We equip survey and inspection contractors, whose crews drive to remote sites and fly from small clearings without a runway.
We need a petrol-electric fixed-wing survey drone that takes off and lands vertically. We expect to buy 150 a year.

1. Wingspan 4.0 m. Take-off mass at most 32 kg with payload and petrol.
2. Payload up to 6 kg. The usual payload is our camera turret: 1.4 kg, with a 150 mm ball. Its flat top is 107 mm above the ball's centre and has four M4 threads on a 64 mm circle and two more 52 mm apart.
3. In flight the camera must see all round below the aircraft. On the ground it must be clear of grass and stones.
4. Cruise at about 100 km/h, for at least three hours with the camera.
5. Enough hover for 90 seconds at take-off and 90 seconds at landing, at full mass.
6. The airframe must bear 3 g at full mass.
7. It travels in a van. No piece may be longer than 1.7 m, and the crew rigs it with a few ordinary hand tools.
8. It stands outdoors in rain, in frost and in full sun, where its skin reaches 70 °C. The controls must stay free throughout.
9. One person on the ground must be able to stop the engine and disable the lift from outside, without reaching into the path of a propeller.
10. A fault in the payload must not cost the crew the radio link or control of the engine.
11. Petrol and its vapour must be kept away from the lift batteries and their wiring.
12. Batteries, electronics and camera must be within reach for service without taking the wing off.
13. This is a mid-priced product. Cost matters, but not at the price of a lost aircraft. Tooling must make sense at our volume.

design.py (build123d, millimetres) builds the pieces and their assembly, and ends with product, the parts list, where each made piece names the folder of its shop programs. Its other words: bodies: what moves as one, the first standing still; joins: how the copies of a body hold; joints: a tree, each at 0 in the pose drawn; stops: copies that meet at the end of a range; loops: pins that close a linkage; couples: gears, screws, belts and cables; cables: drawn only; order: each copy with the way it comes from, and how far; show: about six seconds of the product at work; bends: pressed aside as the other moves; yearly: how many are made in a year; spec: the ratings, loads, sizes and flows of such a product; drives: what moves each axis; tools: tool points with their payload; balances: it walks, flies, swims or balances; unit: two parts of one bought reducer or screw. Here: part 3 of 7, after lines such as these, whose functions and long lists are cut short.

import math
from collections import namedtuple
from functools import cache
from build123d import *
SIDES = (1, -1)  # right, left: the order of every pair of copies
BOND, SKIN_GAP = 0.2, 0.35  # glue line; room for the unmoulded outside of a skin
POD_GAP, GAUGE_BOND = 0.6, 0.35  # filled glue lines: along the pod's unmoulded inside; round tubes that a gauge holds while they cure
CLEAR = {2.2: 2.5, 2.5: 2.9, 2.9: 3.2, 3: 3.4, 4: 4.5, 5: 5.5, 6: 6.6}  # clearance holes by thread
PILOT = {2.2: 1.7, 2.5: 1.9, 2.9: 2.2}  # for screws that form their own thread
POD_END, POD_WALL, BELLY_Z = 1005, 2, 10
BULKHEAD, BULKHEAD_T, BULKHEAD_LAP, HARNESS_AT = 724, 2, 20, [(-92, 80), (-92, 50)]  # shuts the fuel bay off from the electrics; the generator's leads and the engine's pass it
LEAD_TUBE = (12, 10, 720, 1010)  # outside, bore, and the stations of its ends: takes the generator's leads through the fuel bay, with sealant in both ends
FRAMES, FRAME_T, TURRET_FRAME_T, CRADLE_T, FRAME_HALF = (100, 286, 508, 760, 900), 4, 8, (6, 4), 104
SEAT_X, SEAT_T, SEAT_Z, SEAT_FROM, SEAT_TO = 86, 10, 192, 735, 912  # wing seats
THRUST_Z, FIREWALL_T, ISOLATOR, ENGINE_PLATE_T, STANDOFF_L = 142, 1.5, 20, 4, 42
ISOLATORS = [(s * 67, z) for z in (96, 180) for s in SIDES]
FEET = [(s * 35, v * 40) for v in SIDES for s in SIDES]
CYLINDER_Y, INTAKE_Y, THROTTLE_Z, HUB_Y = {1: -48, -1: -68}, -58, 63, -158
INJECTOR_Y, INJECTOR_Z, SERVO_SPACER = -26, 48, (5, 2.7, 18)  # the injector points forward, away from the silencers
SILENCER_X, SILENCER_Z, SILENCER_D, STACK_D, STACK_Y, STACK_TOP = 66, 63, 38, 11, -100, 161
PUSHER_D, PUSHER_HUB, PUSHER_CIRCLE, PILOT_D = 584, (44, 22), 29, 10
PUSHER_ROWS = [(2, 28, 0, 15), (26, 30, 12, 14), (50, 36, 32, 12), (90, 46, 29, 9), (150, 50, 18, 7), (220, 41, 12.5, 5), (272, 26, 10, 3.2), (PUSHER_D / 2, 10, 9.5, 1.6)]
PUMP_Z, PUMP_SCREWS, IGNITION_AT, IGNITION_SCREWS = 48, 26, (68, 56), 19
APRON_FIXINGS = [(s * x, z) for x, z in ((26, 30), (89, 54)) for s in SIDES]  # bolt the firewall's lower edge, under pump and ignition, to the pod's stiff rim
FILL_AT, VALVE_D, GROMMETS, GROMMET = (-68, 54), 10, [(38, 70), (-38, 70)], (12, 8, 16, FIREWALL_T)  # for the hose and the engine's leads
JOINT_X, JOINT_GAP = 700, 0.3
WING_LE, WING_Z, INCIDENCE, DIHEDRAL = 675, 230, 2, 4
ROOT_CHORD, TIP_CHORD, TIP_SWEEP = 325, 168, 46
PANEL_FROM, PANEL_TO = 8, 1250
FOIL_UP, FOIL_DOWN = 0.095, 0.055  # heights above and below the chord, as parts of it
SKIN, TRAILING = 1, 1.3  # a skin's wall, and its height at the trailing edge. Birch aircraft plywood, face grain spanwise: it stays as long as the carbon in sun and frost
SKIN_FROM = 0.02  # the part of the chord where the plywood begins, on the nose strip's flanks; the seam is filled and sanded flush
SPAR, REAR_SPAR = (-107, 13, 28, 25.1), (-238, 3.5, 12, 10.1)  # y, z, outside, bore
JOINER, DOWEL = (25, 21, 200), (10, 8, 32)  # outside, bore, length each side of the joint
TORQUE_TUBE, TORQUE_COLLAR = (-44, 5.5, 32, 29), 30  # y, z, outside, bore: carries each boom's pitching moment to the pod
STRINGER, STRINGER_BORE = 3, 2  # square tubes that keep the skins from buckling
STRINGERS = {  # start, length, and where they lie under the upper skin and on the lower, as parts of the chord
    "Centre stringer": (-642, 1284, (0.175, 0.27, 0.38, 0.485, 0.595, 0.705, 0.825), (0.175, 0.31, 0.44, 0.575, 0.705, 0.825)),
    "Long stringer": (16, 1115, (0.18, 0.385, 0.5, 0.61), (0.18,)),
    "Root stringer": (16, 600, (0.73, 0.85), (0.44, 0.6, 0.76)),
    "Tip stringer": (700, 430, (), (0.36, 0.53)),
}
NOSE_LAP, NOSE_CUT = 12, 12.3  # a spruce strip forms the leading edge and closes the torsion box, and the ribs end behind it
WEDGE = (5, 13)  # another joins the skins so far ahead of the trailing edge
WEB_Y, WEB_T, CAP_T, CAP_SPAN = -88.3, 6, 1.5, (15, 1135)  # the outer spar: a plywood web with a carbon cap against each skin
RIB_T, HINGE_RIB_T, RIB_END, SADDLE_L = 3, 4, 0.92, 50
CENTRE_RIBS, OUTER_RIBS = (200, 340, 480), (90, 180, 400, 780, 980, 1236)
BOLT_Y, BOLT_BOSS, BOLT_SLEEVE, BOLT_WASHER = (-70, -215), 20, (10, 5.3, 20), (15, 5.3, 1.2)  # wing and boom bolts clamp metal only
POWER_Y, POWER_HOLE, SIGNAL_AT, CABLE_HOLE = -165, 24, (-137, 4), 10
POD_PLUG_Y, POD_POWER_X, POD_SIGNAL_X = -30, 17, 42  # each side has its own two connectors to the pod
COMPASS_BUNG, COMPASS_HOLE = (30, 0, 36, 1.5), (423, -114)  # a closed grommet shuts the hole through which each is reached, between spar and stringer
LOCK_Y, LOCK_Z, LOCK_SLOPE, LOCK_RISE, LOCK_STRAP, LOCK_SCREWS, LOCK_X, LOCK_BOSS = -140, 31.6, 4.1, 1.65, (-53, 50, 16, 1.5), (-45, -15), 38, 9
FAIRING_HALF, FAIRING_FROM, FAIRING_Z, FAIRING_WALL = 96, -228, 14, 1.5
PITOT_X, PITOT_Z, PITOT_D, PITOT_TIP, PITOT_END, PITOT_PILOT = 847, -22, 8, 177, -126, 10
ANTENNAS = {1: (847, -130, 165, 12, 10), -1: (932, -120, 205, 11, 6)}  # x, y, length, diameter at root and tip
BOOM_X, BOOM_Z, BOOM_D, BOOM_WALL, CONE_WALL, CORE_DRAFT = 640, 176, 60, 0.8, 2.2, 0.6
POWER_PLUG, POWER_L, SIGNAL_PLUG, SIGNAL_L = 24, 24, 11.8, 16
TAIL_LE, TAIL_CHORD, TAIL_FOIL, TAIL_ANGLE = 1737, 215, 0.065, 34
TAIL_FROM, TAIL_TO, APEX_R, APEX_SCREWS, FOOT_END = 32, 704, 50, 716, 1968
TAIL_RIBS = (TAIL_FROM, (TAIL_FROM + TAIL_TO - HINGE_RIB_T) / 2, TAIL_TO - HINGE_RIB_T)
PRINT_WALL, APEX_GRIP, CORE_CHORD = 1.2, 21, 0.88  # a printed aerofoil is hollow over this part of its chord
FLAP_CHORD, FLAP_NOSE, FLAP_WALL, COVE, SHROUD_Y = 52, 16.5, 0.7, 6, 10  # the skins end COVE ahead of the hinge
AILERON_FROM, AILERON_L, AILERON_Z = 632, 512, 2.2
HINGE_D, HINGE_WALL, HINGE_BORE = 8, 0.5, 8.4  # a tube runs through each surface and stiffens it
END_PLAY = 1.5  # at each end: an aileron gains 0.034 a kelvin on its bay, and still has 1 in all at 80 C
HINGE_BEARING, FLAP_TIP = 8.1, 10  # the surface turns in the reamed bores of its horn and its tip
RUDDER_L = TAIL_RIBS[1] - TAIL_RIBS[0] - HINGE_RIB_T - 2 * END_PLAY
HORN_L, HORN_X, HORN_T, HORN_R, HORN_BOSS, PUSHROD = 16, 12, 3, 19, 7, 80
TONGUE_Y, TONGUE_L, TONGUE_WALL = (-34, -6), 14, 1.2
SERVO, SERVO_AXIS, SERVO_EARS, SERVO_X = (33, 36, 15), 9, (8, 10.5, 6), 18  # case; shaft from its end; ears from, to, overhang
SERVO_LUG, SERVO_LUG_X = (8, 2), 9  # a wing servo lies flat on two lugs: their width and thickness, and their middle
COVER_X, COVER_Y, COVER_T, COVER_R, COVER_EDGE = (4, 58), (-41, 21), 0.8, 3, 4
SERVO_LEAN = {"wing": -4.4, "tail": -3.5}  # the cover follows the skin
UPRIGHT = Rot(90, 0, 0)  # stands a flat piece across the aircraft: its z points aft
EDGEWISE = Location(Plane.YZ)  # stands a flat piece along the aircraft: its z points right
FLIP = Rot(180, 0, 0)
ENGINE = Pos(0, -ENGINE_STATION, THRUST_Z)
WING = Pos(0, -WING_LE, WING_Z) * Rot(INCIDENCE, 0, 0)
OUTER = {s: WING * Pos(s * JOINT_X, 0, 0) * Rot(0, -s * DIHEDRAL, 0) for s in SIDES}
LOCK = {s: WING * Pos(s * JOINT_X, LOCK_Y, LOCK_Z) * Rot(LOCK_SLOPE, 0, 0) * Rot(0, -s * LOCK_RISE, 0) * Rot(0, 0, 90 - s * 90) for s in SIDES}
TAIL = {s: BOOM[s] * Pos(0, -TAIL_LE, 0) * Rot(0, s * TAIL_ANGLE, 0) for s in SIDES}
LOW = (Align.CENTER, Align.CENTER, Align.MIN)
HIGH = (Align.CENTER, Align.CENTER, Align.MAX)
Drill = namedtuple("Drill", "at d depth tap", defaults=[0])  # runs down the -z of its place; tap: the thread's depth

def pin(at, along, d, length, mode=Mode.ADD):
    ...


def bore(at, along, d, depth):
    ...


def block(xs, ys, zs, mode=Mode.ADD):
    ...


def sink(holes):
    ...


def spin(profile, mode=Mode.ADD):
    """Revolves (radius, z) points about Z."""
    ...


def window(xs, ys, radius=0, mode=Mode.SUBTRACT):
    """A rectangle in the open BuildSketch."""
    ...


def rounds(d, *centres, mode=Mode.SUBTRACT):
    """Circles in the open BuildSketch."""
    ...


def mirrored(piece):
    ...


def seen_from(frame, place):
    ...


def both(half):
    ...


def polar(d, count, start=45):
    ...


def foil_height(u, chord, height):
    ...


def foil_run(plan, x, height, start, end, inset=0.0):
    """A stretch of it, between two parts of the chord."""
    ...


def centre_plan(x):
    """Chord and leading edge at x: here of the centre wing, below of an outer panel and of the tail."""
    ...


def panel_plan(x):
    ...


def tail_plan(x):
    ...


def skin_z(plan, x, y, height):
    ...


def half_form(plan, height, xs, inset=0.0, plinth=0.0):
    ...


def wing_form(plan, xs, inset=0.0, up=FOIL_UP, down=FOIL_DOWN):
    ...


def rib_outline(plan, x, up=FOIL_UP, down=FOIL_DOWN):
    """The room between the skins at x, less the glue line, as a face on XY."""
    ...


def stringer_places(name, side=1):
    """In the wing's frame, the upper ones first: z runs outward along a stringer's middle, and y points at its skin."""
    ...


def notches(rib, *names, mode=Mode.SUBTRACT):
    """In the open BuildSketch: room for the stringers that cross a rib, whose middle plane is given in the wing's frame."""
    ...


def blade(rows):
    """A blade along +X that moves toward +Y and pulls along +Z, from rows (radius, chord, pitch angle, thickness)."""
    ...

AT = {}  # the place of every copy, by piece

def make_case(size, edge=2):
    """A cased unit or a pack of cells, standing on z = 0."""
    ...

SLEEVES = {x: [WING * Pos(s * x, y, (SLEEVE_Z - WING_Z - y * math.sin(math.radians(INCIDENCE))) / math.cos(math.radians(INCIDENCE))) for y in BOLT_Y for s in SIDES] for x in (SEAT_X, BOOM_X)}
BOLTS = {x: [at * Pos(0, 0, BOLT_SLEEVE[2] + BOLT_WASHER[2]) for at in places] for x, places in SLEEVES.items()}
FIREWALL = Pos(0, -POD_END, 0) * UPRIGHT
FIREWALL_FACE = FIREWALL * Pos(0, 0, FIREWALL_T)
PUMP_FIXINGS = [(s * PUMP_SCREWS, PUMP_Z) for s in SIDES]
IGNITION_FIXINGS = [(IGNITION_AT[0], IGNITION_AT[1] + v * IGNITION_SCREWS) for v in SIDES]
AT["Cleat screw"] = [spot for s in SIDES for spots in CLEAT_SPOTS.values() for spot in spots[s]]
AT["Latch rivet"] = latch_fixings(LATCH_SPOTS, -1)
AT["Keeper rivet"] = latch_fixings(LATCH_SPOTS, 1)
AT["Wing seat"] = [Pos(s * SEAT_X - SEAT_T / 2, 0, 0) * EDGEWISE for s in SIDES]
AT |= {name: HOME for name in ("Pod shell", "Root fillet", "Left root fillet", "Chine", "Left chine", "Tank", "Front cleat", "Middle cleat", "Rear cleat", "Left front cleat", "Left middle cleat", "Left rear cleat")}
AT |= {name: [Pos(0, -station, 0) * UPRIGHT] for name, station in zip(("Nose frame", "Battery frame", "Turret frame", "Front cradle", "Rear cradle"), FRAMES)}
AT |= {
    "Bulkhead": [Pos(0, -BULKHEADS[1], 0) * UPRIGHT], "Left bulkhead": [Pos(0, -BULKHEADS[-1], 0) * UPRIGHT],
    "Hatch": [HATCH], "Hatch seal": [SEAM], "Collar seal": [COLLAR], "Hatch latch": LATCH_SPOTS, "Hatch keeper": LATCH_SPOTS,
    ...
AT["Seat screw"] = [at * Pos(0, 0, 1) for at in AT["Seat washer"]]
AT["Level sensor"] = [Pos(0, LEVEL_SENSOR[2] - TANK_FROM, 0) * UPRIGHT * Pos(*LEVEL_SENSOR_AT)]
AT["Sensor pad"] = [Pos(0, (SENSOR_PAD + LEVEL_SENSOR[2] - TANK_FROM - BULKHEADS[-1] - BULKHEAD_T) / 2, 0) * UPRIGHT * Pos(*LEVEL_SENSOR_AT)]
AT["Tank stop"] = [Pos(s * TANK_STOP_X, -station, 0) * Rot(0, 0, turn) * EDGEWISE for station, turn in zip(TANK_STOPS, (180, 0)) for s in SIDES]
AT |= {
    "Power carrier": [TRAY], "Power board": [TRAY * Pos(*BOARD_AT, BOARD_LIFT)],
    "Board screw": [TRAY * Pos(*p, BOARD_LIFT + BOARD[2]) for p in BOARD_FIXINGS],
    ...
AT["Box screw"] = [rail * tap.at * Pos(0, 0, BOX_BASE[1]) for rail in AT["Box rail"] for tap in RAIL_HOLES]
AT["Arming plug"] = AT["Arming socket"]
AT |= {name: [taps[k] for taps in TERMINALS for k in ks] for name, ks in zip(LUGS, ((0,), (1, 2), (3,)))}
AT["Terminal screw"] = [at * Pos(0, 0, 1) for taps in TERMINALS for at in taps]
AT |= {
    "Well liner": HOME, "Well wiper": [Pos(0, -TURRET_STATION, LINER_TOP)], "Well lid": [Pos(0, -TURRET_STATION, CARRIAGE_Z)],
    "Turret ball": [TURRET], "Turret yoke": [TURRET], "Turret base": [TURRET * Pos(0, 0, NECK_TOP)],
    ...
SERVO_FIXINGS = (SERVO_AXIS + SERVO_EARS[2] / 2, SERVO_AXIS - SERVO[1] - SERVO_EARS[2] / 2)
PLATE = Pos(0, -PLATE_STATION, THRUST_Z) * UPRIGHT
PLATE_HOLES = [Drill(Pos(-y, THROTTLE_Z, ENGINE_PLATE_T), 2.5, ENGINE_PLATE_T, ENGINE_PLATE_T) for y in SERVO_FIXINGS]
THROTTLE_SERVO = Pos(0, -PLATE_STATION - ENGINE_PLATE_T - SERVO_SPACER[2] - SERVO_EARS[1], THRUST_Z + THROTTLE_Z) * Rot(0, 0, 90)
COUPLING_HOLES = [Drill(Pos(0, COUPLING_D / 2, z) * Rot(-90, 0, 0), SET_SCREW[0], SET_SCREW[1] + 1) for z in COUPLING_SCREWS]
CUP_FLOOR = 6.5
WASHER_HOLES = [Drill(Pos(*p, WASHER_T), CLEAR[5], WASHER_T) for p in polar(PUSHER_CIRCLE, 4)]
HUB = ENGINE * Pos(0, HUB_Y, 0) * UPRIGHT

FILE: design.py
@cache
def make_plug_cap():
    """Shielded cap on an M10 x 1 spark plug."""
    with BuildPart() as cap:
        pin((106, 0, 0), (1, 0, 0), 17, 24)
        pin((120, 0, 0), (0, 0, -1), 13, 46)
    return cap.part


@cache
def make_silencer():
    """Lies on the cylinder's exhaust flange; x = 0 is its axis."""
    with BuildPart() as silencer:
        pin((0, -30, SILENCER_Z), (0, -1, 0), SILENCER_D, 86)
        fillet(silencer.edges().filter_by(GeomType.CIRCLE), 4)
        block(both(12), (INTAKE_Y - 23, INTAKE_Y + 23), (32, SILENCER_Z - 8))
        pin((0, STACK_Y, SILENCER_Z), (0, 0, 1), STACK_D, STACK_TOP - SILENCER_Z)
        bore((0, STACK_Y, SILENCER_Z), (0, 0, 1), STACK_D - 2, STACK_TOP)
        bore((0, -32, SILENCER_Z), (0, -1, 0), SILENCER_D - 4, 82)
    return silencer.part


@cache
def make_throttle_body():
    with BuildPart() as body:
        pin((0, INTAKE_Y, 42), (0, 0, 1), 34, 38)
        pin((0, INTAKE_Y + 20, THROTTLE_Z), (0, -1, 0), 14, 40)
        pin((0, INJECTOR_Y, INJECTOR_Z), (0, -1, 0), 11, INJECTOR_Y - INTAKE_Y - 12)
        bore((0, INTAKE_Y, 42), (0, 0, 1), 22, 38)
        bore((0, INTAKE_Y + 20, THROTTLE_Z), (0, -1, 0), 6.02, 38)
    return body.part


@cache
def make_butterfly():
    with BuildPart() as butterfly:
        pin((0, INTAKE_Y + 49, THROTTLE_Z), (0, -1, 0), 5.96, 66.9)
        pin((0, INTAKE_Y, THROTTLE_Z - 0.5), (0, 0, 1), 21.6, 1)
    return butterfly.part


@cache
def make_air_filter():
    with BuildPart() as air_filter:
        spin([(11, 80), (24, 80), (25, 84), (25, 102), (20, 108), (5, 110), (5, 121), (0, 121), (0, 100), (11, 100)])
    return air_filter.part


@cache
def make_generator_stator():
    with BuildPart() as stator:
        pin((0, 0, 0), (0, 1, 0), 30, 24)
        pin((0, 7, 0), (0, 1, 0), 62, 17)
        bore((0, 0, 0), (0, 1, 0), 14, 24)
    return stator.part


@cache
def make_generator_rotor():
    with BuildPart() as rotor:
        pin((0, 5, 0), (0, 1, 0), 72, 25)
        bore((0, 5, 0), (0, 1, 0), 63, 21)
        for x, z in polar(42, 6):
            bore((x, 0, z), (0, 1, 0), 12, 30)
        bore((0, 0, 0), (0, 1, 0), 12, 30)
    return rotor.part


@cache
def make_crankshaft():
    """With the drive hub: a 10 pilot and 4 x M5 on a 29 circle."""
    with BuildPart() as shaft:
        pin((0, 30, 0), (0, -1, 0), 12, 165)
        pin((0, -128.1, 0), (0, -1, 0), 30, 20)
        pin((0, HUB_Y, 0), (0, 1, 0), PUSHER_HUB[0], 12)
        pin((0, HUB_Y, 0), (0, -1, 0), PILOT_D, 36)
        chamfer(shaft.edges().sort_by(Axis.Y)[0], 2)
        sink([Drill(Pos(x, HUB_Y, z) * UPRIGHT, 5, 12) for x, z in polar(PUSHER_CIRCLE, 4)])
    return shaft.part


def propeller(rows, hub, circle, thread):
    with BuildPart() as prop:
        Cylinder(hub[0] / 2, hub[1], align=LOW)
        with Locations(Pos(0, 0, hub[1] / 2), Pos(0, 0, hub[1] / 2) * Rot(0, 0, 180)):
            add(blade(rows))
        Hole(PILOT_D / 2 + 0.02)
        with Locations(*polar(circle, 4)):
            Hole(CLEAR[thread] / 2)
    return prop.part


@cache
def make_pusher():
    return propeller(PUSHER_ROWS, PUSHER_HUB, PUSHER_CIRCLE, 5)

@cache
def make_fuel_pump():
    """With its filter and regulator; stands on the firewall, y up."""
    with BuildPart() as pump:
        block(both(PUMP_SCREWS + 5), both(8), (0, 2))
        block(both(12), both(16), (0, 8))
        pin((0, -22, 24), (0, 1, 0), 40, 44)
        pin((-22, 10, 30), (1, 0, 0), 5, 44)
        sink([Drill(Pos(s * PUMP_SCREWS, 0, 2), CLEAR[3], 2) for s in SIDES])
    return pump.part


@cache
def make_ignition():
    with BuildPart() as box:
        block(both(6), both(IGNITION_SCREWS + 4), (0, 2))
        add(make_case((30, 28, 22)))
        sink([Drill(Pos(0, v * IGNITION_SCREWS, 2), CLEAR[3], 2) for v in SIDES])
    return box.part


@cache
def make_grommet(hole, inside, outside, panel):
    r, flange = inside / 2, outside / 2
    with BuildPart() as grommet:
        spin([(r, 2), (flange, 2), (flange, 0), (hole / 2, 0), (hole / 2, -panel), (flange, -panel), (flange, -panel - 2), (r, -panel - 2)])
    return grommet.part


@cache
def make_harness_bush():
    """Bonded into the bulkhead, and filled with sealant round the engine's leads."""
    hole, inside, outside, _ = GROMMET
    with BuildPart() as bush:
        Cylinder(outside / 2, 2, align=LOW)
        Cylinder((hole - BOND) / 2, 8, align=HIGH)
        Hole(inside / 2)
    return bush.part


@cache
def make_valve():
    """A bulkhead valve with a hose tail."""
    with BuildPart() as valve:
        spin([(2.5, 5), (6, 5), (8, 2), (8, 0), (VALVE_D / 2, 0), (VALVE_D / 2, -10), (2.5, -10), (2.5, -18), (1.5, -18), (1.5, 0), (2.5, 0)])
    return valve.part


def servo_case():
    """Its shaft points along -x from the origin."""
    depth, length, width = SERVO
    with BuildPart() as case:
        block((0, depth), (SERVO_AXIS, SERVO_AXIS - length), both(width / 2))
        fillet(case.edges().filter_by(Axis.X), 1.5)
    return case.part


@cache
def make_throttle_servo():
    (_, length, width), (ear_from, ear_to, ear) = SERVO, SERVO_EARS
    with BuildPart() as case:
        add(servo_case())
        block((ear_from, ear_to), (SERVO_AXIS + ear, SERVO_AXIS - length - ear), both(width / 2 - 2))
        bore((0, 0, 0), (1, 0, 0), 6.02, 8.1)
        for y in SERVO_FIXINGS:
            bore((ear_from, y, 0), (1, 0, 0), CLEAR[2.5], ear_to - ear_from)
    return case.part


@cache
def make_servo():
    (width, thickness), ear = SERVO_LUG, SERVO_EARS[2]
    with BuildPart() as case:
        add(servo_case())
        block((SERVO_LUG_X - width / 2, SERVO_LUG_X + width / 2), (SERVO_AXIS + ear, SERVO_AXIS - SERVO[1] - ear), both(thickness / 2))
        bore((0, 0, 0), (1, 0, 0), 6.02, 8.1)
        sink([Drill(Pos(SERVO_LUG_X, y, thickness / 2), CLEAR[2.2], thickness) for y in SERVO_FIXINGS])
    return case.part


@cache
def make_servo_shaft():
    """Ends in a 25-tooth spline"""
    with BuildPart() as shaft:
        pin((8, 0, 0), (-1, 0, 0), 5.96, 15)
    return shaft.part


AT |= {name: [ENGINE] for name in ("Crankcase", "Crankshaft", "Throttle body", "Butterfly", "Generator stator", "Generator rotor")}
AT |= {
    "Firewall": [FIREWALL], "Backing frame": [FIREWALL * Pos(0, 0, -POD_WALL - BOND / 2 - FRAME_T)], "Engine plate": [PLATE],
    "Isolator": [FIREWALL_FACE * Pos(*p) for p in ISOLATORS],
    "Isolator washer": [FIREWALL * Pos(*p, -POD_WALL - BOND / 2 - FRAME_T) * FLIP for p in ISOLATORS],
    "Isolator cup": [FIREWALL_FACE * Pos(*p, ISOLATOR + ENGINE_PLATE_T) for p in ISOLATORS],
    "Engine standoff": [PLATE * Pos(*p, ENGINE_PLATE_T) for p in FEET], "Engine screw": [PLATE * Pos(*p) * FLIP for p in FEET],
    "Cylinder": [ENGINE * Pos(0, CYLINDER_Y[s], 0) * Rot(0, 0, 90 - 90 * s) for s in SIDES],
    "Silencer": [ENGINE * Pos(s * SILENCER_X, 0, 0) for s in SIDES], "Air filter": [ENGINE * Pos(0, INTAKE_Y, 0)],
    "Pusher": [HUB * Pos(0, 0, PUSHER_HUB[1]) * FLIP], "Pusher washer": [HUB * Pos(0, 0, PUSHER_HUB[1])],
    "Throttle servo": [THROTTLE_SERVO], "Throttle servo shaft": [THROTTLE_SERVO],
    "Servo screw": [THROTTLE_SERVO * Pos(SERVO_EARS[0], y, 0) * Rot(0, -90, 0) for y in SERVO_FIXINGS],
    "Servo spacer": [PLATE * hole.at for hole in PLATE_HOLES],
    "Throttle coupling": [Pos(THROTTLE_SERVO.position) * Pos(0, -0.5, 0) * UPRIGHT],
    "Fuel pump": [FIREWALL_FACE * Pos(0, PUMP_Z)], "Ignition": [FIREWALL_FACE * Pos(*IGNITION_AT)],
    "Fill valve": [FIREWALL_FACE * Pos(*FILL_AT)], "Valve nut": [FIREWALL * Pos(*FILL_AT) * FLIP],
    "Firewall screw": [FIREWALL_FACE * Pos(*p, 2) for p in PUMP_FIXINGS + IGNITION_FIXINGS], "Firewall nut": [FIREWALL * Pos(*p) * FLIP for p in PUMP_FIXINGS + IGNITION_FIXINGS],
    "Apron screw": [FIREWALL_FACE * Pos(*p) for p in APRON_FIXINGS], "Apron washer": [FIREWALL * Pos(*p, -POD_WALL) * FLIP for p in APRON_FIXINGS],
    "Grommet": [FIREWALL_FACE * Pos(*p) for p in GROMMETS], "Harness bush": [AT["Left bulkhead"][0] * Pos(*HARNESS_AT[1], BULKHEAD_T)],
    "Lead tube": [Pos(HARNESS_AT[0][0], -LEAD_TUBE[2], HARNESS_AT[0][1]) * UPRIGHT],
}
AT["Plug cap"] = AT["Cylinder"]
AT["Isolator nut"] = [at * Pos(0, 0, 1.6) for at in AT["Isolator washer"]]
AT["Apron nut"] = [at * Pos(0, 0, 1) for at in AT["Apron washer"]]
AT["Isolator screw"] = [at * Pos(0, 0, CUP_FLOOR) for at in AT["Isolator cup"]]
AT["Pusher screw"] = [AT["Pusher washer"][0] * hole.at for hole in WASHER_HOLES]
AT["Set screw"] = [AT["Throttle coupling"][0] * hole.at * Pos(0, 0, -0.02) for hole in COUPLING_HOLES]

# ================================================================ control surfaces and their servos

Surface = namedtuple("Surface", "name hinge hand length pitch lean")  # hand: the way along x in which it runs from its horn
AILERON_SKEW = math.degrees(math.atan((ROOT_CHORD - TIP_CHORD - TIP_SWEEP) / PANEL_TO))
AILERON_Y = panel_plan(AILERON_FROM)[1] - panel_plan(AILERON_FROM)[0] + FLAP_CHORD / math.cos(math.radians(AILERON_SKEW))
AILERON = {s: Pos(s * AILERON_FROM, AILERON_Y, AILERON_Z) * Rot(0, 0, s * AILERON_SKEW) for s in SIDES}
RUDDER = {h: [Pos(h * (rib + HINGE_RIB_T + END_PLAY), FLAP_CHORD - TAIL_CHORD, 0) for rib in TAIL_RIBS[:2]] for h in SIDES}
SIDE_NAME = {1: "right", -1: "left"}
SURFACES = [Surface(f"{SIDE_NAME[s]} aileron", OUTER[s] * AILERON[s], s, AILERON_L, math.degrees(AILERON_Z / FLAP_CHORD), SERVO_LEAN["wing"]) for s in SIDES]
SURFACES += [Surface(f"{SIDE_NAME[s]} {level} ruddervator", TAIL[s] * at, -s, RUDDER_L, 0, SERVO_LEAN["tail"]) for s in SIDES for level, at in zip(("lower", "upper"), RUDDER[-s])]
COVER_SCREWS = [(x, y) for x in (COVER_X[0] + COVER_EDGE, COVER_X[1] - COVER_EDGE) for y in (COVER_Y[0] + COVER_EDGE, COVER_Y[1] - COVER_EDGE)]
COVER_Z = -SERVO[2] / 2
FRAME_WINDOWS = [((33, 50.5), (11, 19.4)), ((11.5, 21), (12.6, 19.4)), ((33, 50.5), (-29, -39.4)), ((11.5, 21), (-33.6, -39.4)), ((53, 56.4), (-2.4, 13)), ((53, 56.4), (-15.6, -33))]


def bay(lean):
    """From a hinge to its servo's axis."""
    return Rot(lean, 0, 0) * Pos(0, PUSHROD, 0)


def along(hand, start, length):
    """The place of an edgewise piece that begins so far out along the hand's way."""
    return Pos(start if hand > 0 else -start - length, 0, 0) * EDGEWISE


def taper(r0, r1, length):
    """Two circles and their tangents: r0 about the origin, r1 at -length on x."""
    a = math.asin((r0 - r1) / length)
    with BuildSketch() as shape:
        Circle(r0)
        rounds(2 * r1, (-length, 0), mode=Mode.ADD)
        Polygon(*[(x - r * math.sin(a), v * r * math.cos(a)) for x, r, v in ((0, r0, 1), (-length, r1, 1), (-length, r1, -1), (0, r0, -1))], align=None)
    return shape.sketch


def flap_outline(inset=0.0):
    return taper(FLAP_NOSE / 2 - inset, TRAILING - inset, FLAP_CHORD - TRAILING)


@cache
def flap_section():
    """Two cells, and a web that carries the hinge's bore."""
    with BuildSketch() as cells:
        add(flap_outline(FLAP_WALL))
        window((4 - FLAP_CHORD, FLAP_NOSE), both(FLAP_NOSE), mode=Mode.INTERSECT)
        window(both(FLAP_WALL / 2), both(FLAP_NOSE))
        rounds(HINGE_BORE + 2 * FLAP_WALL, (0, 0))
    with BuildSketch() as section:
        add(flap_outline())
        add(cells.sketch, mode=Mode.SUBTRACT)
        rounds(HINGE_BORE, (0, 0))
    return section.sketch


def flap(length):
    with BuildPart() as surface:
        extrude(flap_section(), amount=length - HORN_L - FLAP_TIP)
    return surface.part


@cache
def make_aileron():
    return flap(AILERON_L)


@cache
def make_ruddervator():
    return flap(RUDDER_L)


def flap_bearing(length, hand=1):
    return Drill(Rot(0, -90 * hand, 0), HINGE_BEARING, length)


def flap_end(length):
    """A hollow end of a surface, with its bearing and a tongue that is glued into the rear cell."""
    with BuildPart() as end:
        with BuildSketch(Plane.YZ):
            add(flap_outline())
        extrude(amount=length)
        with BuildSketch(Plane.YZ.offset(length)) as tongue:
            add(flap_outline(FLAP_WALL + BOND / 2))
            window(TONGUE_Y, both(FLAP_NOSE), mode=Mode.INTERSECT)
        extrude(amount=TONGUE_L)
        with BuildSketch(Plane.YZ.offset(PRINT_WALL)):
            add(tongue.sketch_local)
            offset(amount=-TONGUE_WALL)
        extrude(amount=length + TONGUE_L, mode=Mode.SUBTRACT)
        sink([flap_bearing(length)])
    return end.part


@cache
def make_flap_tip():
    return flap_end(FLAP_TIP)


@cache
def make_horn():
    """The end that has the lever."""
    with BuildPart() as horn:
        add(flap_end(HORN_L))
        with BuildSketch(Plane.YZ.offset(HORN_X)):
            Polygon((-24, -3), (-3, -HORN_R - 2.5), (3.8, 1 - HORN_R), (-1, -6), (-8, -3), align=None)
            rounds(8, (0, -HORN_R), mode=Mode.ADD)
        extrude(amount=HORN_T)
        pin((HORN_X, 0, -HORN_R), (1, 0, 0), 6.4, HORN_BOSS)
        bore((HORN_X, 0, -HORN_R), (1, 0, 0), PILOT[2.5], HORN_BOSS)
    return horn.part


@cache
def make_left_horn():
    return mirrored(make_horn())


@cache
def make_servo_frame():
    """The servo is screwed down by its lugs under the cover; the foot is glued to the hinge rib."""
    (depth, length, width), (lug, lug_t), top = SERVO, SERVO_LUG, PRINT_WALL + BOND - COVER_Z
    lug_x, reach = SERVO_X + SERVO_LUG_X, SERVO_EARS[2] + BOND
    with BuildPart() as frame:
        with BuildSketch(Plane.XY.offset(COVER_Z)):
            window(COVER_X, COVER_Y, COVER_R, Mode.ADD)
        extrude(amount=top - COVER_Z)
        block((BOND / 2 - END_PLAY, COVER_X[0] + COVER_R), COVER_Y, (COVER_Z + 2.5, top))
        with BuildSketch(Plane.XY.offset(COVER_Z)):
            window((SERVO_X - BOND, SERVO_X + depth + BOND), (SERVO_AXIS + BOND, SERVO_AXIS - length - BOND), mode=Mode.ADD)
            window((HORN_X - 2, SERVO_X), both(11), mode=Mode.ADD)
            window((2, SERVO_X - 3), (-14, -32), mode=Mode.ADD)
        extrude(amount=width + BOND, mode=Mode.SUBTRACT)
        block((lug_x - lug / 2 - BOND, lug_x + lug / 2 + BOND), (SERVO_AXIS + reach, SERVO_AXIS - length - reach), (COVER_Z, lug_t / 2), Mode.SUBTRACT)
        for y in SERVO_FIXINGS:
            bore((lug_x, y, 0), (0, 0, 1), PILOT[2.2], top)
        with BuildSketch(Plane.XY.offset(COVER_Z)):
            for xs, ys in FRAME_WINDOWS:
                window(xs, ys, 1.5, Mode.ADD)
        extrude(amount=top - COVER_Z, mode=Mode.SUBTRACT)
        block((SERVO_X + depth, COVER_X[1]), (-4, -14), (-3, top), Mode.SUBTRACT)  # for the lead
        for x, y in COVER_SCREWS:
            bore((x, y, COVER_Z), (0, 0, 1), PILOT[2.2], 8)
    return frame.part


@cache
def make_left_servo_frame():
    return mirrored(make_servo_frame())


@cache
def make_servo_cover():
    with BuildPart() as cover:
        with BuildSketch():
            window(COVER_X, COVER_Y, COVER_R, Mode.ADD)
            window((HORN_X - 1, HORN_X + HORN_T + 1), both(10), 2)
            rounds(CLEAR[2.2], *COVER_SCREWS)
        extrude(amount=COVER_T)
    return cover.part


@cache
def make_servo_arm():
    """The servo's shaft with its arm."""
    with BuildPart() as arm:
        pin((8, 0, 0), (-1, 0, 0), 5.96, 8 + SERVO_X - HORN_X)
        with BuildSketch(Plane.YZ.offset(HORN_X - SERVO_X)):
            add(taper(5, 3.2, HORN_R), rotation=90)
            rounds(2.5, (0, -HORN_R))
        extrude(amount=HORN_T)
    return arm.part


@cache
def make_pushrod():
    """An M3 rod with an eye at each end; their balls are left plain"""
    with BuildPart() as rod:
        pin((0, 0, 0), (0, 1, 0), 2.6, PUSHROD)
        for y, way in ((0, 1), (PUSHROD, -1)):
            pin((-1.5, y, 0), (1, 0, 0), 7, 3)
            block(both(1.5), (y, y + way * 15), both(2.2))
            bore((-1.5, y, 0), (1, 0, 0), 3.03, 3)
    return rod.part


@cache
def make_link_pin(length):
    with BuildPart() as link_pin:
        spin([(0, -length), (1.25, -length), (1.25, 0), (1.5, 0), (1.5, 3.3), (2.75, 3.3), (2.75, 5), (0, 5)])
    return link_pin.part


def hinge_tube(length):
    with BuildPart() as tube:
        Cylinder(HINGE_D / 2, length, align=LOW)
        Hole(HINGE_D / 2 - HINGE_WALL)
    return tube.part


AILERON_HINGE = AILERON_L + 2 * (END_PLAY + HINGE_RIB_T)


@cache
def make_aileron_hinge():
    return hinge_tube(AILERON_HINGE)


@cache
def make_tail_hinge():
    return hinge_tube(TAIL_TO - TAIL_FROM)


FLAP_AT = [f.hinge * Rot(f.pitch, 0, 0) for f in SURFACES]
BAY_AT = [f.hinge * bay(f.lean) for f in SURFACES]
AT |= {
    "Aileron": [at * along(f.hand, HORN_L, AILERON_L - HORN_L - FLAP_TIP) for f, at in zip(SURFACES[:2], FLAP_AT)],
    "Ruddervator": [at * along(f.hand, HORN_L, RUDDER_L - HORN_L - FLAP_TIP) for f, at in zip(SURFACES[2:], FLAP_AT[2:])],
    **{name: [at for f, at in zip(SURFACES, places) if f.hand == hand] for name, hand, places in (("Horn", 1, FLAP_AT), ("Left horn", -1, FLAP_AT), ("Servo frame", 1, BAY_AT), ("Left servo frame", -1, BAY_AT))},
    "Servo": [at * Pos(f.hand * SERVO_X, 0, 0) * Rot(0, 90 - 90 * f.hand, 0) for f, at in zip(SURFACES, BAY_AT)],
    "Servo arm": [at * Pos(f.hand * SERVO_X, 0, 0) * Rot(f.pitch - f.lean, 0, 0) * Rot(0, 0, 90 - 90 * f.hand) for f, at in zip(SURFACES, BAY_AT)],
    "Flap tip": [at * Pos(f.hand * f.length, 0, 0) * Rot(0, 90 + 90 * f.hand, 0) for f, at in zip(SURFACES, FLAP_AT)],
    "Lug screw": [at * Pos(f.hand * (SERVO_X + SERVO_LUG_X), y, -SERVO_LUG[1] / 2) * FLIP for f, at in zip(SURFACES, BAY_AT) for y in SERVO_FIXINGS],
    "Servo cover": [at * Pos(0, 0, COVER_Z - COVER_T * (f.hand > 0)) * Rot(0, 90 - 90 * f.hand, 0) for f, at in zip(SURFACES, BAY_AT)],
    "Cover screw": [at * Pos(f.hand * x, y, COVER_Z - COVER_T) * FLIP for f, at in zip(SURFACES, BAY_AT) for x, y in COVER_SCREWS],
    "Pushrod": [at * Pos(f.hand * (HORN_X - 1.65), 0, -HORN_R) * Rot(f.lean - f.pitch, 0, 0) for f, at in zip(SURFACES, FLAP_AT)],
    "Horn pin": [at * Pos(f.hand * HORN_X, 0, -HORN_R) * Rot(0, -90 * f.hand, 0) for f, at in zip(SURFACES, FLAP_AT)],
}
AT["Arm pin"] = [at * Pos(HORN_X - SERVO_X, 0, -HORN_R) * Rot(0, -90, 0) for at in AT["Servo arm"]]

# ================================================================ skins


def servo_opening(hinge, hand, lean):
    """The cover's outline in the chord plane."""
    centre = (hinge * bay(lean) * Pos(hand * sum(COVER_X) / 2, sum(COVER_Y) / 2, COVER_Z)).position
    with BuildSketch() as opening:
        with Locations(Pos(centre.X, centre.Y) * Rot(0, 0, hinge.orientation.Z)):
            RectangleRounded(COVER_X[1] - COVER_X[0] + 0.8, COVER_Y[1] - COVER_Y[0] + 0.8, COVER_R + 0.4)
    return opening.sketch


def plan_of(frame, place, drop=0.0):
    spot = (seen_from(frame, place) * Pos(0, 0, -drop)).position
    return spot.X, spot.Y


@cache
def centre_cutouts(upper):
    with BuildSketch() as cutouts:
        rounds(11, *[(s * x, y) for x in BOLTS for y in BOLT_Y for s in SIDES], mode=Mode.ADD)
        if upper:
            rounds(LOCK_BOSS + 1.5, *[plan_of(WING, LOCK[s] * Pos(x, 0, 0)) for s in SIDES for x in LOCK_SCREWS], mode=Mode.ADD)
        else:
            rounds(POWER_PLUG + 1, *[(s * x, y) for x, y in ((BOOM_X, POWER_Y), (POD_POWER_X, POD_PLUG_Y)) for s in SIDES], mode=Mode.ADD)
            rounds(SIGNAL_PLUG + 1.2, *[(s * POD_SIGNAL_X, POD_PLUG_Y) for s in SIDES], mode=Mode.ADD)
    return cutouts.sketch


@cache
def panel_cutouts(upper, side):
    """As they lie on the right panel; the left one's are mirrored with it."""
    with BuildSketch() as cutouts:
        with Locations(Pos(AILERON_FROM, AILERON_Y) * Rot(0, 0, AILERON_SKEW)):
            window((-END_PLAY, AILERON_L + END_PLAY), (COVE, -FLAP_CHORD - 8), 1.6, Mode.ADD)
        if upper:
            rounds(LOCK_BOSS + 1.5, plan_of(OUTER[1], LOCK[1] * Pos(LOCK_X, 0, 0)), mode=Mode.ADD)
        else:
            add(servo_opening(AILERON[1], 1, SERVO_LEAN["wing"]))
            rounds(8, ANTENNAS[side][:2], mode=Mode.ADD)
            rounds(COMPASS_BUNG[0], COMPASS_HOLE, mode=Mode.ADD)
            if side < 0:
                rounds(PITOT_PILOT, (PITOT_X, PITOT_END - 8), mode=Mode.ADD)
    return cutouts.sketch


@cache
def tail_cutouts():
    with BuildSketch() as cutouts:
        for hinge in RUDDER[1]:
            add(servo_opening(hinge, 1, SERVO_LEAN["tail"]))
    return cutouts.sketch


def skin_section(plan, x, height, start, end, insets=(0, SKIN)):
    """A sheet that follows half an aerofoil, with square edges."""
    outer, inner = (foil_run(plan, x, height, start, end, inset) for inset in insets)
    return Wire([outer, Edge.make_line(outer @ 1, inner @ 1), inner, Edge.make_line(inner @ 0, outer @ 0)])


def skin(plan, height, xs, cutouts=None, end=1):
    with BuildPart() as shell:
        add(Solid.make_loft([skin_section(plan, x, height, SKIN_FROM, end) for x in xs], ruled=True))
        if cutouts:
            extrude(cutouts.moved(Pos(0, 0, -40)), amount=80, mode=Mode.SUBTRACT)
    return shell.part


CENTRE_SPAN, PANEL_SPAN, TAIL_SPAN = both(JOINT_X), (PANEL_FROM, PANEL_TO), (TAIL_FROM, TAIL_TO)
TAIL_BACK = (TAIL_CHORD - FLAP_CHORD - COVE) / TAIL_CHORD


@cache
def make_centre_upper_skin():
    return skin(centre_plan, FOIL_UP, CENTRE_SPAN, centre_cutouts(True))


@cache
def make_centre_lower_skin():
    return skin(centre_plan, -FOIL_DOWN, CENTRE_SPAN, centre_cutouts(False))


@cache
def make_right_upper_skin():
    return skin(panel_plan, FOIL_UP, PANEL_SPAN, panel_cutouts(True, 1))


@cache
def make_left_upper_skin():
    return mirrored(make_right_upper_skin())


@cache
def make_right_lower_skin():
    return skin(panel_plan, -FOIL_DOWN, PANEL_SPAN, panel_cutouts(False, 1))


@cache
def make_left_lower_skin():
    return mirrored(skin(panel_plan, -FOIL_DOWN, PANEL_SPAN, panel_cutouts(False, -1)))


@cache
def make_tail_outer_skin():
    return skin(tail_plan, TAIL_FOIL, TAIL_SPAN, end=TAIL_BACK)


@cache
def make_left_tail_inner_skin():
    return skin(tail_plan, -TAIL_FOIL, TAIL_SPAN, tail_cutouts(), TAIL_BACK)


@cache
def make_right_tail_inner_skin():
    return mirrored(make_left_tail_inner_skin())


SKIN_ROOM = SKIN + 0.75 * BOND  # what is glued to a skin lies so far inside the aerofoil
WEDGE_SPANS = {centre_plan: CENTRE_SPAN, panel_plan: (PANEL_FROM + 1, AILERON_FROM)}  # beyond the aileron a bead of glue does


def nose_frame(plan, side=1):
    """Lies on a nose strip's back, and its z points forward."""
    sweep = math.degrees(math.atan(plan(1)[1]))
    return Pos(0, -NOSE_LAP, 0) * Rot(0, 0, side * sweep) * Rot(-90, 0, 0)


def nose_section(plan, x, heights):
    """The aerofoil's nose, a level land, and a flank for each skin. A tapered strip is routed, and gets the fuller glue line."""
    edges, ends = [], []
    for height in heights:
        flank = foil_run(plan, x, height, SKIN_FROM, 0.1, SKIN + BOND if plan is panel_plan else SKIN_ROOM)
        low, high = 0, SKIN_FROM
        for _ in range(30):
            u = (low + high) / 2
            low, high = (u, high) if abs(foil_height(u, plan(x)[0], height)) < abs((flank @ 0).Z) else (low, u)
        nose = foil_run(plan, x, height, 0, u)
        edges += [nose, Edge.make_line(nose @ 1, flank @ 0), flank]
        ends.append(flank @ 1)
    return Wire([*edges, Edge.make_line(*ends)])


def nose_strip(plan, xs, heights=(FOIL_UP, -FOIL_DOWN)):
    with BuildPart() as strip:
        add(Solid.make_loft([nose_section(plan, x, heights) for x in (xs[0] - 9, xs[1] + 9)], ruled=True).moved(nose_frame(plan).inverse()))
        block(xs, both(50), (0, 50), Mode.INTERSECT)
    return strip.part


@cache
def make_centre_nose_strip():
    return nose_strip(centre_plan, CENTRE_SPAN)


@cache
def make_tail_nose_strip():
    return nose_strip(tail_plan, TAIL_SPAN, both(-TAIL_FOIL))


@cache
def make_nose_strip():
    return nose_strip(panel_plan, PANEL_SPAN)


@cache
def make_left_nose_strip():
    return mirrored(make_nose_strip())


def wedge_frame(plan, side=1):
    """Lies on the trailing edge, and its x runs along it."""
    return Pos(0, -ROOT_CHORD, 0) * Rot(0, 0, side * AILERON_SKEW * (plan is panel_plan))


@cache
def wedge_section(plan):
    corner = lambda y, height: (y, round(skin_z(plan, *tuple((wedge_frame(plan) * Pos(0, y, 0)).position)[:2], height) - math.copysign(SKIN + BOND, height), 2))
    with BuildSketch() as section:
        Polygon(*[corner(y, -FOIL_DOWN) for y in WEDGE], *[corner(y, FOIL_UP) for y in WEDGE[::-1]], align=None)
    return section.sketch


def wedge(plan):
    start, end = WEDGE_SPANS[plan]
    with BuildPart() as strip:
        extrude(wedge_section(plan), amount=end - start)
    return strip.part


@cache
def make_centre_trailing_strip():
    return wedge(centre_plan)


@cache
def make_trailing_strip():
    return wedge(panel_plan)


@cache
def make_stringer(name):
    with BuildPart() as stringer:
        Box(STRINGER, STRINGER, STRINGERS[name][1], align=LOW)
        Hole(STRINGER_BORE / 2)
    return stringer.part


# ================================================================ centre wing

PLUG_Z, POD_PLUG_Z = (skin_z(centre_plan, 0, y, -FOIL_DOWN) - BOND / 2 for y in (POWER_Y, POD_PLUG_Y))
TORQUE_FROM, TORQUE_TO = SEAT_X - TORQUE_COLLAR / 2, BOOM_X + TORQUE_COLLAR / 2
RIB_CHORD = (-NOSE_CUT, -RIB_END * ROOT_CHORD)


@cache
def make_centre_rib():
    with BuildPart() as rib:
        with BuildSketch():
            add(rib_outline(centre_plan, 0))
            window(RIB_CHORD, both(50), mode=Mode.INTERSECT)
            for y, z, d, _ in (SPAR, REAR_SPAR, TORQUE_TUBE):
                rounds(d + BOND, (y, z))
            for y, z, d in ((POWER_Y, 5, 26), (-76, 6, 20), (-204, 4.5, 20), (*SIGNAL_AT, CABLE_HOLE)):
                rounds(d, (y, z))
            notches(EDGEWISE, "Centre stringer")
        extrude(amount=RIB_T)
    return rib.part


@cache
def centre_notches():
    with BuildSketch() as room:
        notches(EDGEWISE, "Centre stringer", mode=Mode.ADD)
    return room.sketch


def load_rib(x, reach):
    """In the open BuildPart: a rib with the bosses of two bolts, and collars for the three tubes."""
    block((x - 2.5, x + 2.5), RIB_CHORD, both(50))
    block((x - 9, x + 9), (REAR_SPAR[0], RIB_CHORD[1]), both(50))  # wider where it is shallow and notched
    for y in BOLT_Y:
        pin((x, y, -50), (0, 0, 1), BOLT_BOSS, 100)
    for y, z, d, _ in (SPAR, REAR_SPAR):
        pin((reach[0], y, z), (1, 0, 0), d + 5, reach[1] - reach[0])
    pin((x - TORQUE_COLLAR / 2, *TORQUE_TUBE[:2]), (1, 0, 0), TORQUE_TUBE[2] + 5, TORQUE_COLLAR)


def finish_load_rib(sleeves, xs, spar_bond):
    """In the open BuildPart: trims ribs and bosses to the skins, and makes their holes."""
    add(wing_form(centre_plan, xs, SKIN_ROOM), mode=Mode.INTERSECT)
    for y, z, d in [(*SPAR[:2], SPAR[2] + spar_bond), (*REAR_SPAR[:2], REAR_SPAR[2] + spar_bond), (POWER_Y, 6, POWER_HOLE)]:
        bore((xs[0], y, z), (1, 0, 0), d, xs[1] - xs[0])
    for x, y, z in (seen_from(WING, at).position for at in sleeves):
        bore((x, y, z + BOLT_SLEEVE[2]), (0, 0, 1), BOLT_WASHER[0] + 0.6, 50)
        bore((x, y, z), (0, 0, 1), BOLT_SLEEVE[0] + BOND, BOLT_SLEEVE[2])
    for x in {round(seen_from(WING, at).position.X) for at in sleeves}:
        bore((x - TORQUE_COLLAR / 2, *TORQUE_TUBE[:2]), (1, 0, 0), TORQUE_TUBE[2] + BOND, TORQUE_COLLAR)
        extrude(centre_notches().moved(Pos(x, 0, 0) * EDGEWISE), amount=BOLT_BOSS / 2, both=True, mode=Mode.SUBTRACT)


@cache
def make_load_rib():
    """Stands over one of the pod's wing seats; a collar stiffens the hole for the lift leads."""
    with BuildPart() as piece:
        load_rib(0, both(9))
        pin((-9, POWER_Y, 6), (1, 0, 0), POWER_HOLE + 12, 18)
        block(both(5), (REAR_SPAR[0] - 10, RIB_CHORD[1] + 4), both(50), Mode.SUBTRACT)
        finish_load_rib([at * Pos(-SEAT_X, 0, 0) for at in SLEEVES[SEAT_X][::2]], both(20), BOND)
        bore((-20, *SIGNAL_AT), (1, 0, 0), CABLE_HOLE, 40)
    return piece.part

@cache
def make_centre_block():
    """Holds the connectors to the pod, on the lower skin between the torque tubes."""
    reach = both(POD_SIGNAL_X + SIGNAL_PLUG)
    with BuildPart() as piece:
        block(reach, (-NOSE_CUT, 2 * POD_PLUG_Y + NOSE_CUT), (-50, -6))
        add(wing_form(centre_plan, both(SEAT_X), SKIN + BOND), mode=Mode.INTERSECT)
        sink([Drill(Pos(s * x, POD_PLUG_Y), d + BOND, 20) for x, d in ((POD_POWER_X, POWER_PLUG), (POD_SIGNAL_X, SIGNAL_PLUG)) for s in SIDES])
    return piece.part


@cache
def make_boom_rib():
    """The centre wing's right end: takes the boom's bolts, both connectors and the lock strap. A gauge holds the spars' ends while they are bonded."""
    with BuildPart() as piece:
        load_rib(BOOM_X, (BOOM_X - 9, JOINT_X))
        block((JOINT_X - 2, JOINT_X), RIB_CHORD, both(50))
        block((BOOM_X - 17, BOOM_X + 17), (POWER_Y - 17, POWER_Y + 17), (-50, -10))
        block((BOOM_X, JOINT_X), (LOCK_Y - 5, LOCK_Y + 5), (18, 50))
        pin((JOINT_X - SIGNAL_L, *SIGNAL_AT), (1, 0, 0), SIGNAL_PLUG + 5, SIGNAL_L)
        finish_load_rib(SLEEVES[BOOM_X][::2], (BOOM_X - 20, JOINT_X), GAUGE_BOND)
        bore((BOOM_X, POWER_Y, -50), (0, 0, 1), POWER_PLUG + BOND, 59)
        bore((JOINT_X, *TORQUE_TUBE[:2]), (-1, 0, 0), TORQUE_TUBE[2] + GAUGE_BOND, 3)  # the torque tube goes in here
        bore((BOOM_X - 20, *SIGNAL_AT), (1, 0, 0), SIGNAL_PLUG + BOND, 100)
        with Locations(*[seen_from(WING, LOCK[1]) * Pos(x, 0, 0) for x in LOCK_SCREWS]):
            Cylinder(LOCK_BOSS / 2, 10, align=HIGH)
            Cylinder(PILOT[2.9] / 2, 16, align=HIGH, mode=Mode.SUBTRACT)
    return piece.part


@cache
def make_left_boom_rib():
    return mirrored(make_boom_rib())


@cache
def make_lock_strap():
    start, end, width, thickness = LOCK_STRAP
    with BuildPart() as strap:
        with BuildSketch():
            window((start, end), both(width / 2), 5, Mode.ADD)
            rounds(CLEAR[2.9], *[(x, 0) for x in LOCK_SCREWS])
            rounds(CLEAR[5], (LOCK_X, 0))  # room for the stack of two bonded ribs
        extrude(amount=thickness)
    return strap.part


@cache
def make_lock_screw():
    with BuildPart() as screw:
        Cylinder(8, 3, align=LOW)
        chamfer(screw.edges().sort_by(Axis.Z)[-1], 1)
        Cylinder(2, 7, align=HIGH)
        block(both(8), both(0.8), (1.6, 3), Mode.SUBTRACT)
    return screw.part


@cache
def make_rear_fairing():
    """Carries the pod's line over the trailing edge."""
    front = skin_z(centre_plan, 0, FAIRING_FROM, FOIL_UP) + 2
    with BuildPart() as fairing:
        for inset, mode in ((0, Mode.ADD), (FAIRING_WALL, Mode.SUBTRACT)):
            with BuildSketch(Plane.YZ):
                Polygon((FAIRING_FROM - inset, front - inset), (inset - ROOT_CHORD, FAIRING_Z - inset), (inset - ROOT_CHORD, 0), (FAIRING_FROM - inset, 0), align=None)
            extrude(amount=FAIRING_HALF - inset, both=True, mode=mode)
            if not inset:
                fillet(fairing.edges().filter_by(Axis.Z), 4)
        add(half_form(centre_plan, FOIL_UP, both(200), -0.75 * BOND, 6), mode=Mode.SUBTRACT)
    return fairing.part


AT |= {name: [WING] for name in ("Centre upper skin", "Centre lower skin", "Centre block", "Boom rib", "Left boom rib", "Rear fairing")}
AT |= {
    "Centre spar": [WING * Pos(-JOINT_X, *SPAR[:2]) * EDGEWISE], "Rear spar": [WING * Pos(-JOINT_X, *REAR_SPAR[:2]) * EDGEWISE],
    "Centre rib": [WING * along(s, x, RIB_T) for s in SIDES for x in CENTRE_RIBS], "Load rib": [WING * Pos(s * SEAT_X, 0, 0) for s in SIDES],
    "Lock strap": list(LOCK.values()), "Strap screw": [LOCK[s] * Pos(x, 0, LOCK_STRAP[3]) for s in SIDES for x in LOCK_SCREWS],
    "Lock screw": [LOCK[s] * Pos(LOCK_X, 0, LOCK_STRAP[3]) for s in SIDES], "Lock insert": [LOCK[s] * Pos(LOCK_X, 0, 0) for s in SIDES],
    "Torque tube": [WING * Pos(0, *TORQUE_TUBE[:2]) * along(s, TORQUE_FROM, TORQUE_TO - TORQUE_FROM) for s in SIDES],
    "Centre stringer": [WING * at for at in stringer_places("Centre stringer")], "Centre nose strip": [WING * nose_frame(centre_plan)],
    "Centre trailing strip": [WING * wedge_frame(centre_plan) * along(1, -JOINT_X, 2 * JOINT_X)],
    "Bolt sleeve": [at for places in SLEEVES.values() for at in places], "Bolt washer": [at * Pos(0, 0, BOLT_SLEEVE[2]) for places in SLEEVES.values() for at in places],
    "Wing bolt": BOLTS[SEAT_X], "Front boom bolt": BOLTS[BOOM_X][:2], "Rear boom bolt": BOLTS[BOOM_X][2:],
}

# ================================================================ outer wings

LEVEL = Rot(0, DIHEDRAL, 0)  # the centre wing's axes, seen from the right panel
WEB_SPAN = (3, OUTER_RIBS[-1] + RIB_T)
OUTER_CABLE, BAY_HOLE = (-122, 4), (92, 8)
PANEL_STRINGERS = list(STRINGERS)[1:]


def web_heights(x):
    """The web's edges. The caps lie between them and the skins."""
    return [skin_z(panel_plan, x, WEB_Y - WEB_T / 2, height) - math.copysign(SKIN_ROOM + CAP_T + BOND / 2, height) for height in (-FOIL_DOWN, FOIL_UP)]


def web_middle(x):
    return round(sum(web_heights(x)) / 2, 1)


@cache
def make_outer_spar():
    """Halved into the ribs: its slots are open above, theirs below. It is solid where the joiner loads it."""
    (low0, high0), (low1, high1) = (web_heights(x) for x in WEB_SPAN)
    with BuildPart() as spar:
        with BuildSketch():
            Polygon((WEB_SPAN[0], low0), (WEB_SPAN[1], low1), (WEB_SPAN[1], high1), (WEB_SPAN[0], high0), align=None)
            for x in OUTER_RIBS:
                window((x - BOND / 2, x + RIB_T + BOND / 2), (web_middle(x), 50))
            for start, end in zip((JOINER[2], *OUTER_RIBS[2:]), OUTER_RIBS[2:]):
                count = (end - start) // 50
                for x in (start + 10 + (end - start - 20) * (k + 0.5) / count for k in range(count)):
                    low, high = web_heights(x)
                    with Locations((round(x), web_middle(x))):
                        SlotOverall(34, round(0.5 * (high - low)), mode=Mode.SUBTRACT)
        extrude(amount=WEB_T)
    return spar.part


def cap_places(side):
    """The lower cap and the upper: z runs outward along a cap's middle, and y points at its skin."""
    places = []
    for k, out in enumerate((-1, 1)):
        start, end = (Vector(side * x, WEB_Y - WEB_T / 2, web_heights(x)[k] + out * (CAP_T + BOND) / 2) for x in CAP_SPAN)
        places.append(Location(Plane(start, x_dir=Vector(0, 0, out).cross(end - start), z_dir=end - start)))
    return places


@cache
def make_spar_cap():
    with BuildPart() as cap:
        Box(WEB_T, CAP_T, CAP_SPAN[1] - CAP_SPAN[0], align=LOW)
    return cap.part


def outer_rib(x):
    chord, nose = panel_plan(x + RIB_T)
    in_aileron = AILERON_FROM < x < AILERON_FROM + AILERON_L
    back = AILERON_Y + (x + RIB_T - AILERON_FROM) * math.tan(math.radians(AILERON_SKEW)) + SHROUD_Y + RIB_T + 0.5 if in_aileron else nose - RIB_END * chord
    with BuildPart() as rib:
        with BuildSketch():
            add(rib_outline(panel_plan, x + RIB_T))
            window((panel_plan(x)[1] - NOSE_CUT, back), both(50), mode=Mode.INTERSECT)
            notches(Pos(x + RIB_T / 2, 0, 0) * EDGEWISE, *PANEL_STRINGERS)
            for zs in [(-50, web_middle(x) + BOND / 2)] + [(web_heights(x + RIB_T)[1], 50)] * (x < CAP_SPAN[1]):
                window((WEB_Y + BOND / 2, WEB_Y - WEB_T - BOND / 2), zs)
            if x < JOINER[2]:
                rounds(JOINER[0] + GAUGE_BOND + BOND, (SPAR[0], SPAR[1] - (x + RIB_T / 2) * math.tan(math.radians(DIHEDRAL))))
            rounds(CABLE_HOLE, SIGNAL_AT if x < AILERON_FROM else OUTER_CABLE)
            for u in (0.16, 0.55) if in_aileron else (0.14, 0.54, 0.68):
                up, down = foil_height(u, chord, FOIL_UP), foil_height(u, chord, -FOIL_DOWN)
                rounds(round(0.4 * (up - down)), (nose - u * chord, (up + down) / 2))
        extrude(amount=RIB_T)
    return rib.part


@cache
def make_first_rib():
    return outer_rib(OUTER_RIBS[0])


@cache
def make_second_rib():
    return outer_rib(OUTER_RIBS[1])


@cache
def make_third_rib():
    return outer_rib(OUTER_RIBS[2])


@cache
def make_fourth_rib():
    return outer_rib(OUTER_RIBS[3])


@cache
def make_fifth_rib():
    return outer_rib(OUTER_RIBS[4])


@cache
def make_tip_rib():
    return outer_rib(OUTER_RIBS[5])


HINGE_RIBS = (-END_PLAY - HINGE_RIB_T, AILERON_L + END_PLAY)
HINGE_HOLE = [Drill(Pos(0, 0, HINGE_RIB_T), HINGE_D + 0.1, HINGE_RIB_T)]


def hinge_rib(start, cable):
    """Square to the hinge, from the spar to the trailing edge."""
    frame = AILERON[1] * Pos(start + HINGE_RIB_T, 0, 0) * EDGEWISE
    room = wing_form(panel_plan, PANEL_SPAN, SKIN + BOND).moved(frame.inverse()) & Face.make_rect(800, 200)
    with BuildPart() as rib:
        with BuildSketch():
            add(room.faces()[0])
            window((14 - FLAP_CHORD, WEB_Y - WEB_T - frame.position.Y - 0.5), both(50), mode=Mode.INTERSECT)
            rounds(9, cable)
            notches(frame * Pos(0, 0, -HINGE_RIB_T / 2), *PANEL_STRINGERS)
        extrude(amount=HINGE_RIB_T)
        sink(HINGE_HOLE)
    return rib.part


@cache
def make_inner_hinge_rib():
    return hinge_rib(HINGE_RIBS[0], BAY_HOLE)


@cache
def make_outer_hinge_rib():
    return hinge_rib(HINGE_RIBS[1], (50, 2))


@cache
def make_aileron_shroud():
    """The rear spar ahead of the aileron."""
    ends = (BOND / 2 - END_PLAY, AILERON_L + END_PLAY - BOND / 2)
    spots = [(AILERON[1] * Pos(x, SHROUD_Y, 0)).position for x in ends]
    tops, bottoms = ([skin_z(panel_plan, p.X, p.Y, h) - math.copysign(SKIN + BOND, h) - AILERON_Z for p in spots] for h in (FOIL_UP, -FOIL_DOWN))
    with BuildPart() as shroud:
        with BuildSketch():
            Polygon((ends[0], bottoms[0]), (ends[1], bottoms[1]), (ends[1], tops[1]), (ends[0], tops[0]), align=None)
        extrude(amount=RIB_T)
    return shroud.part
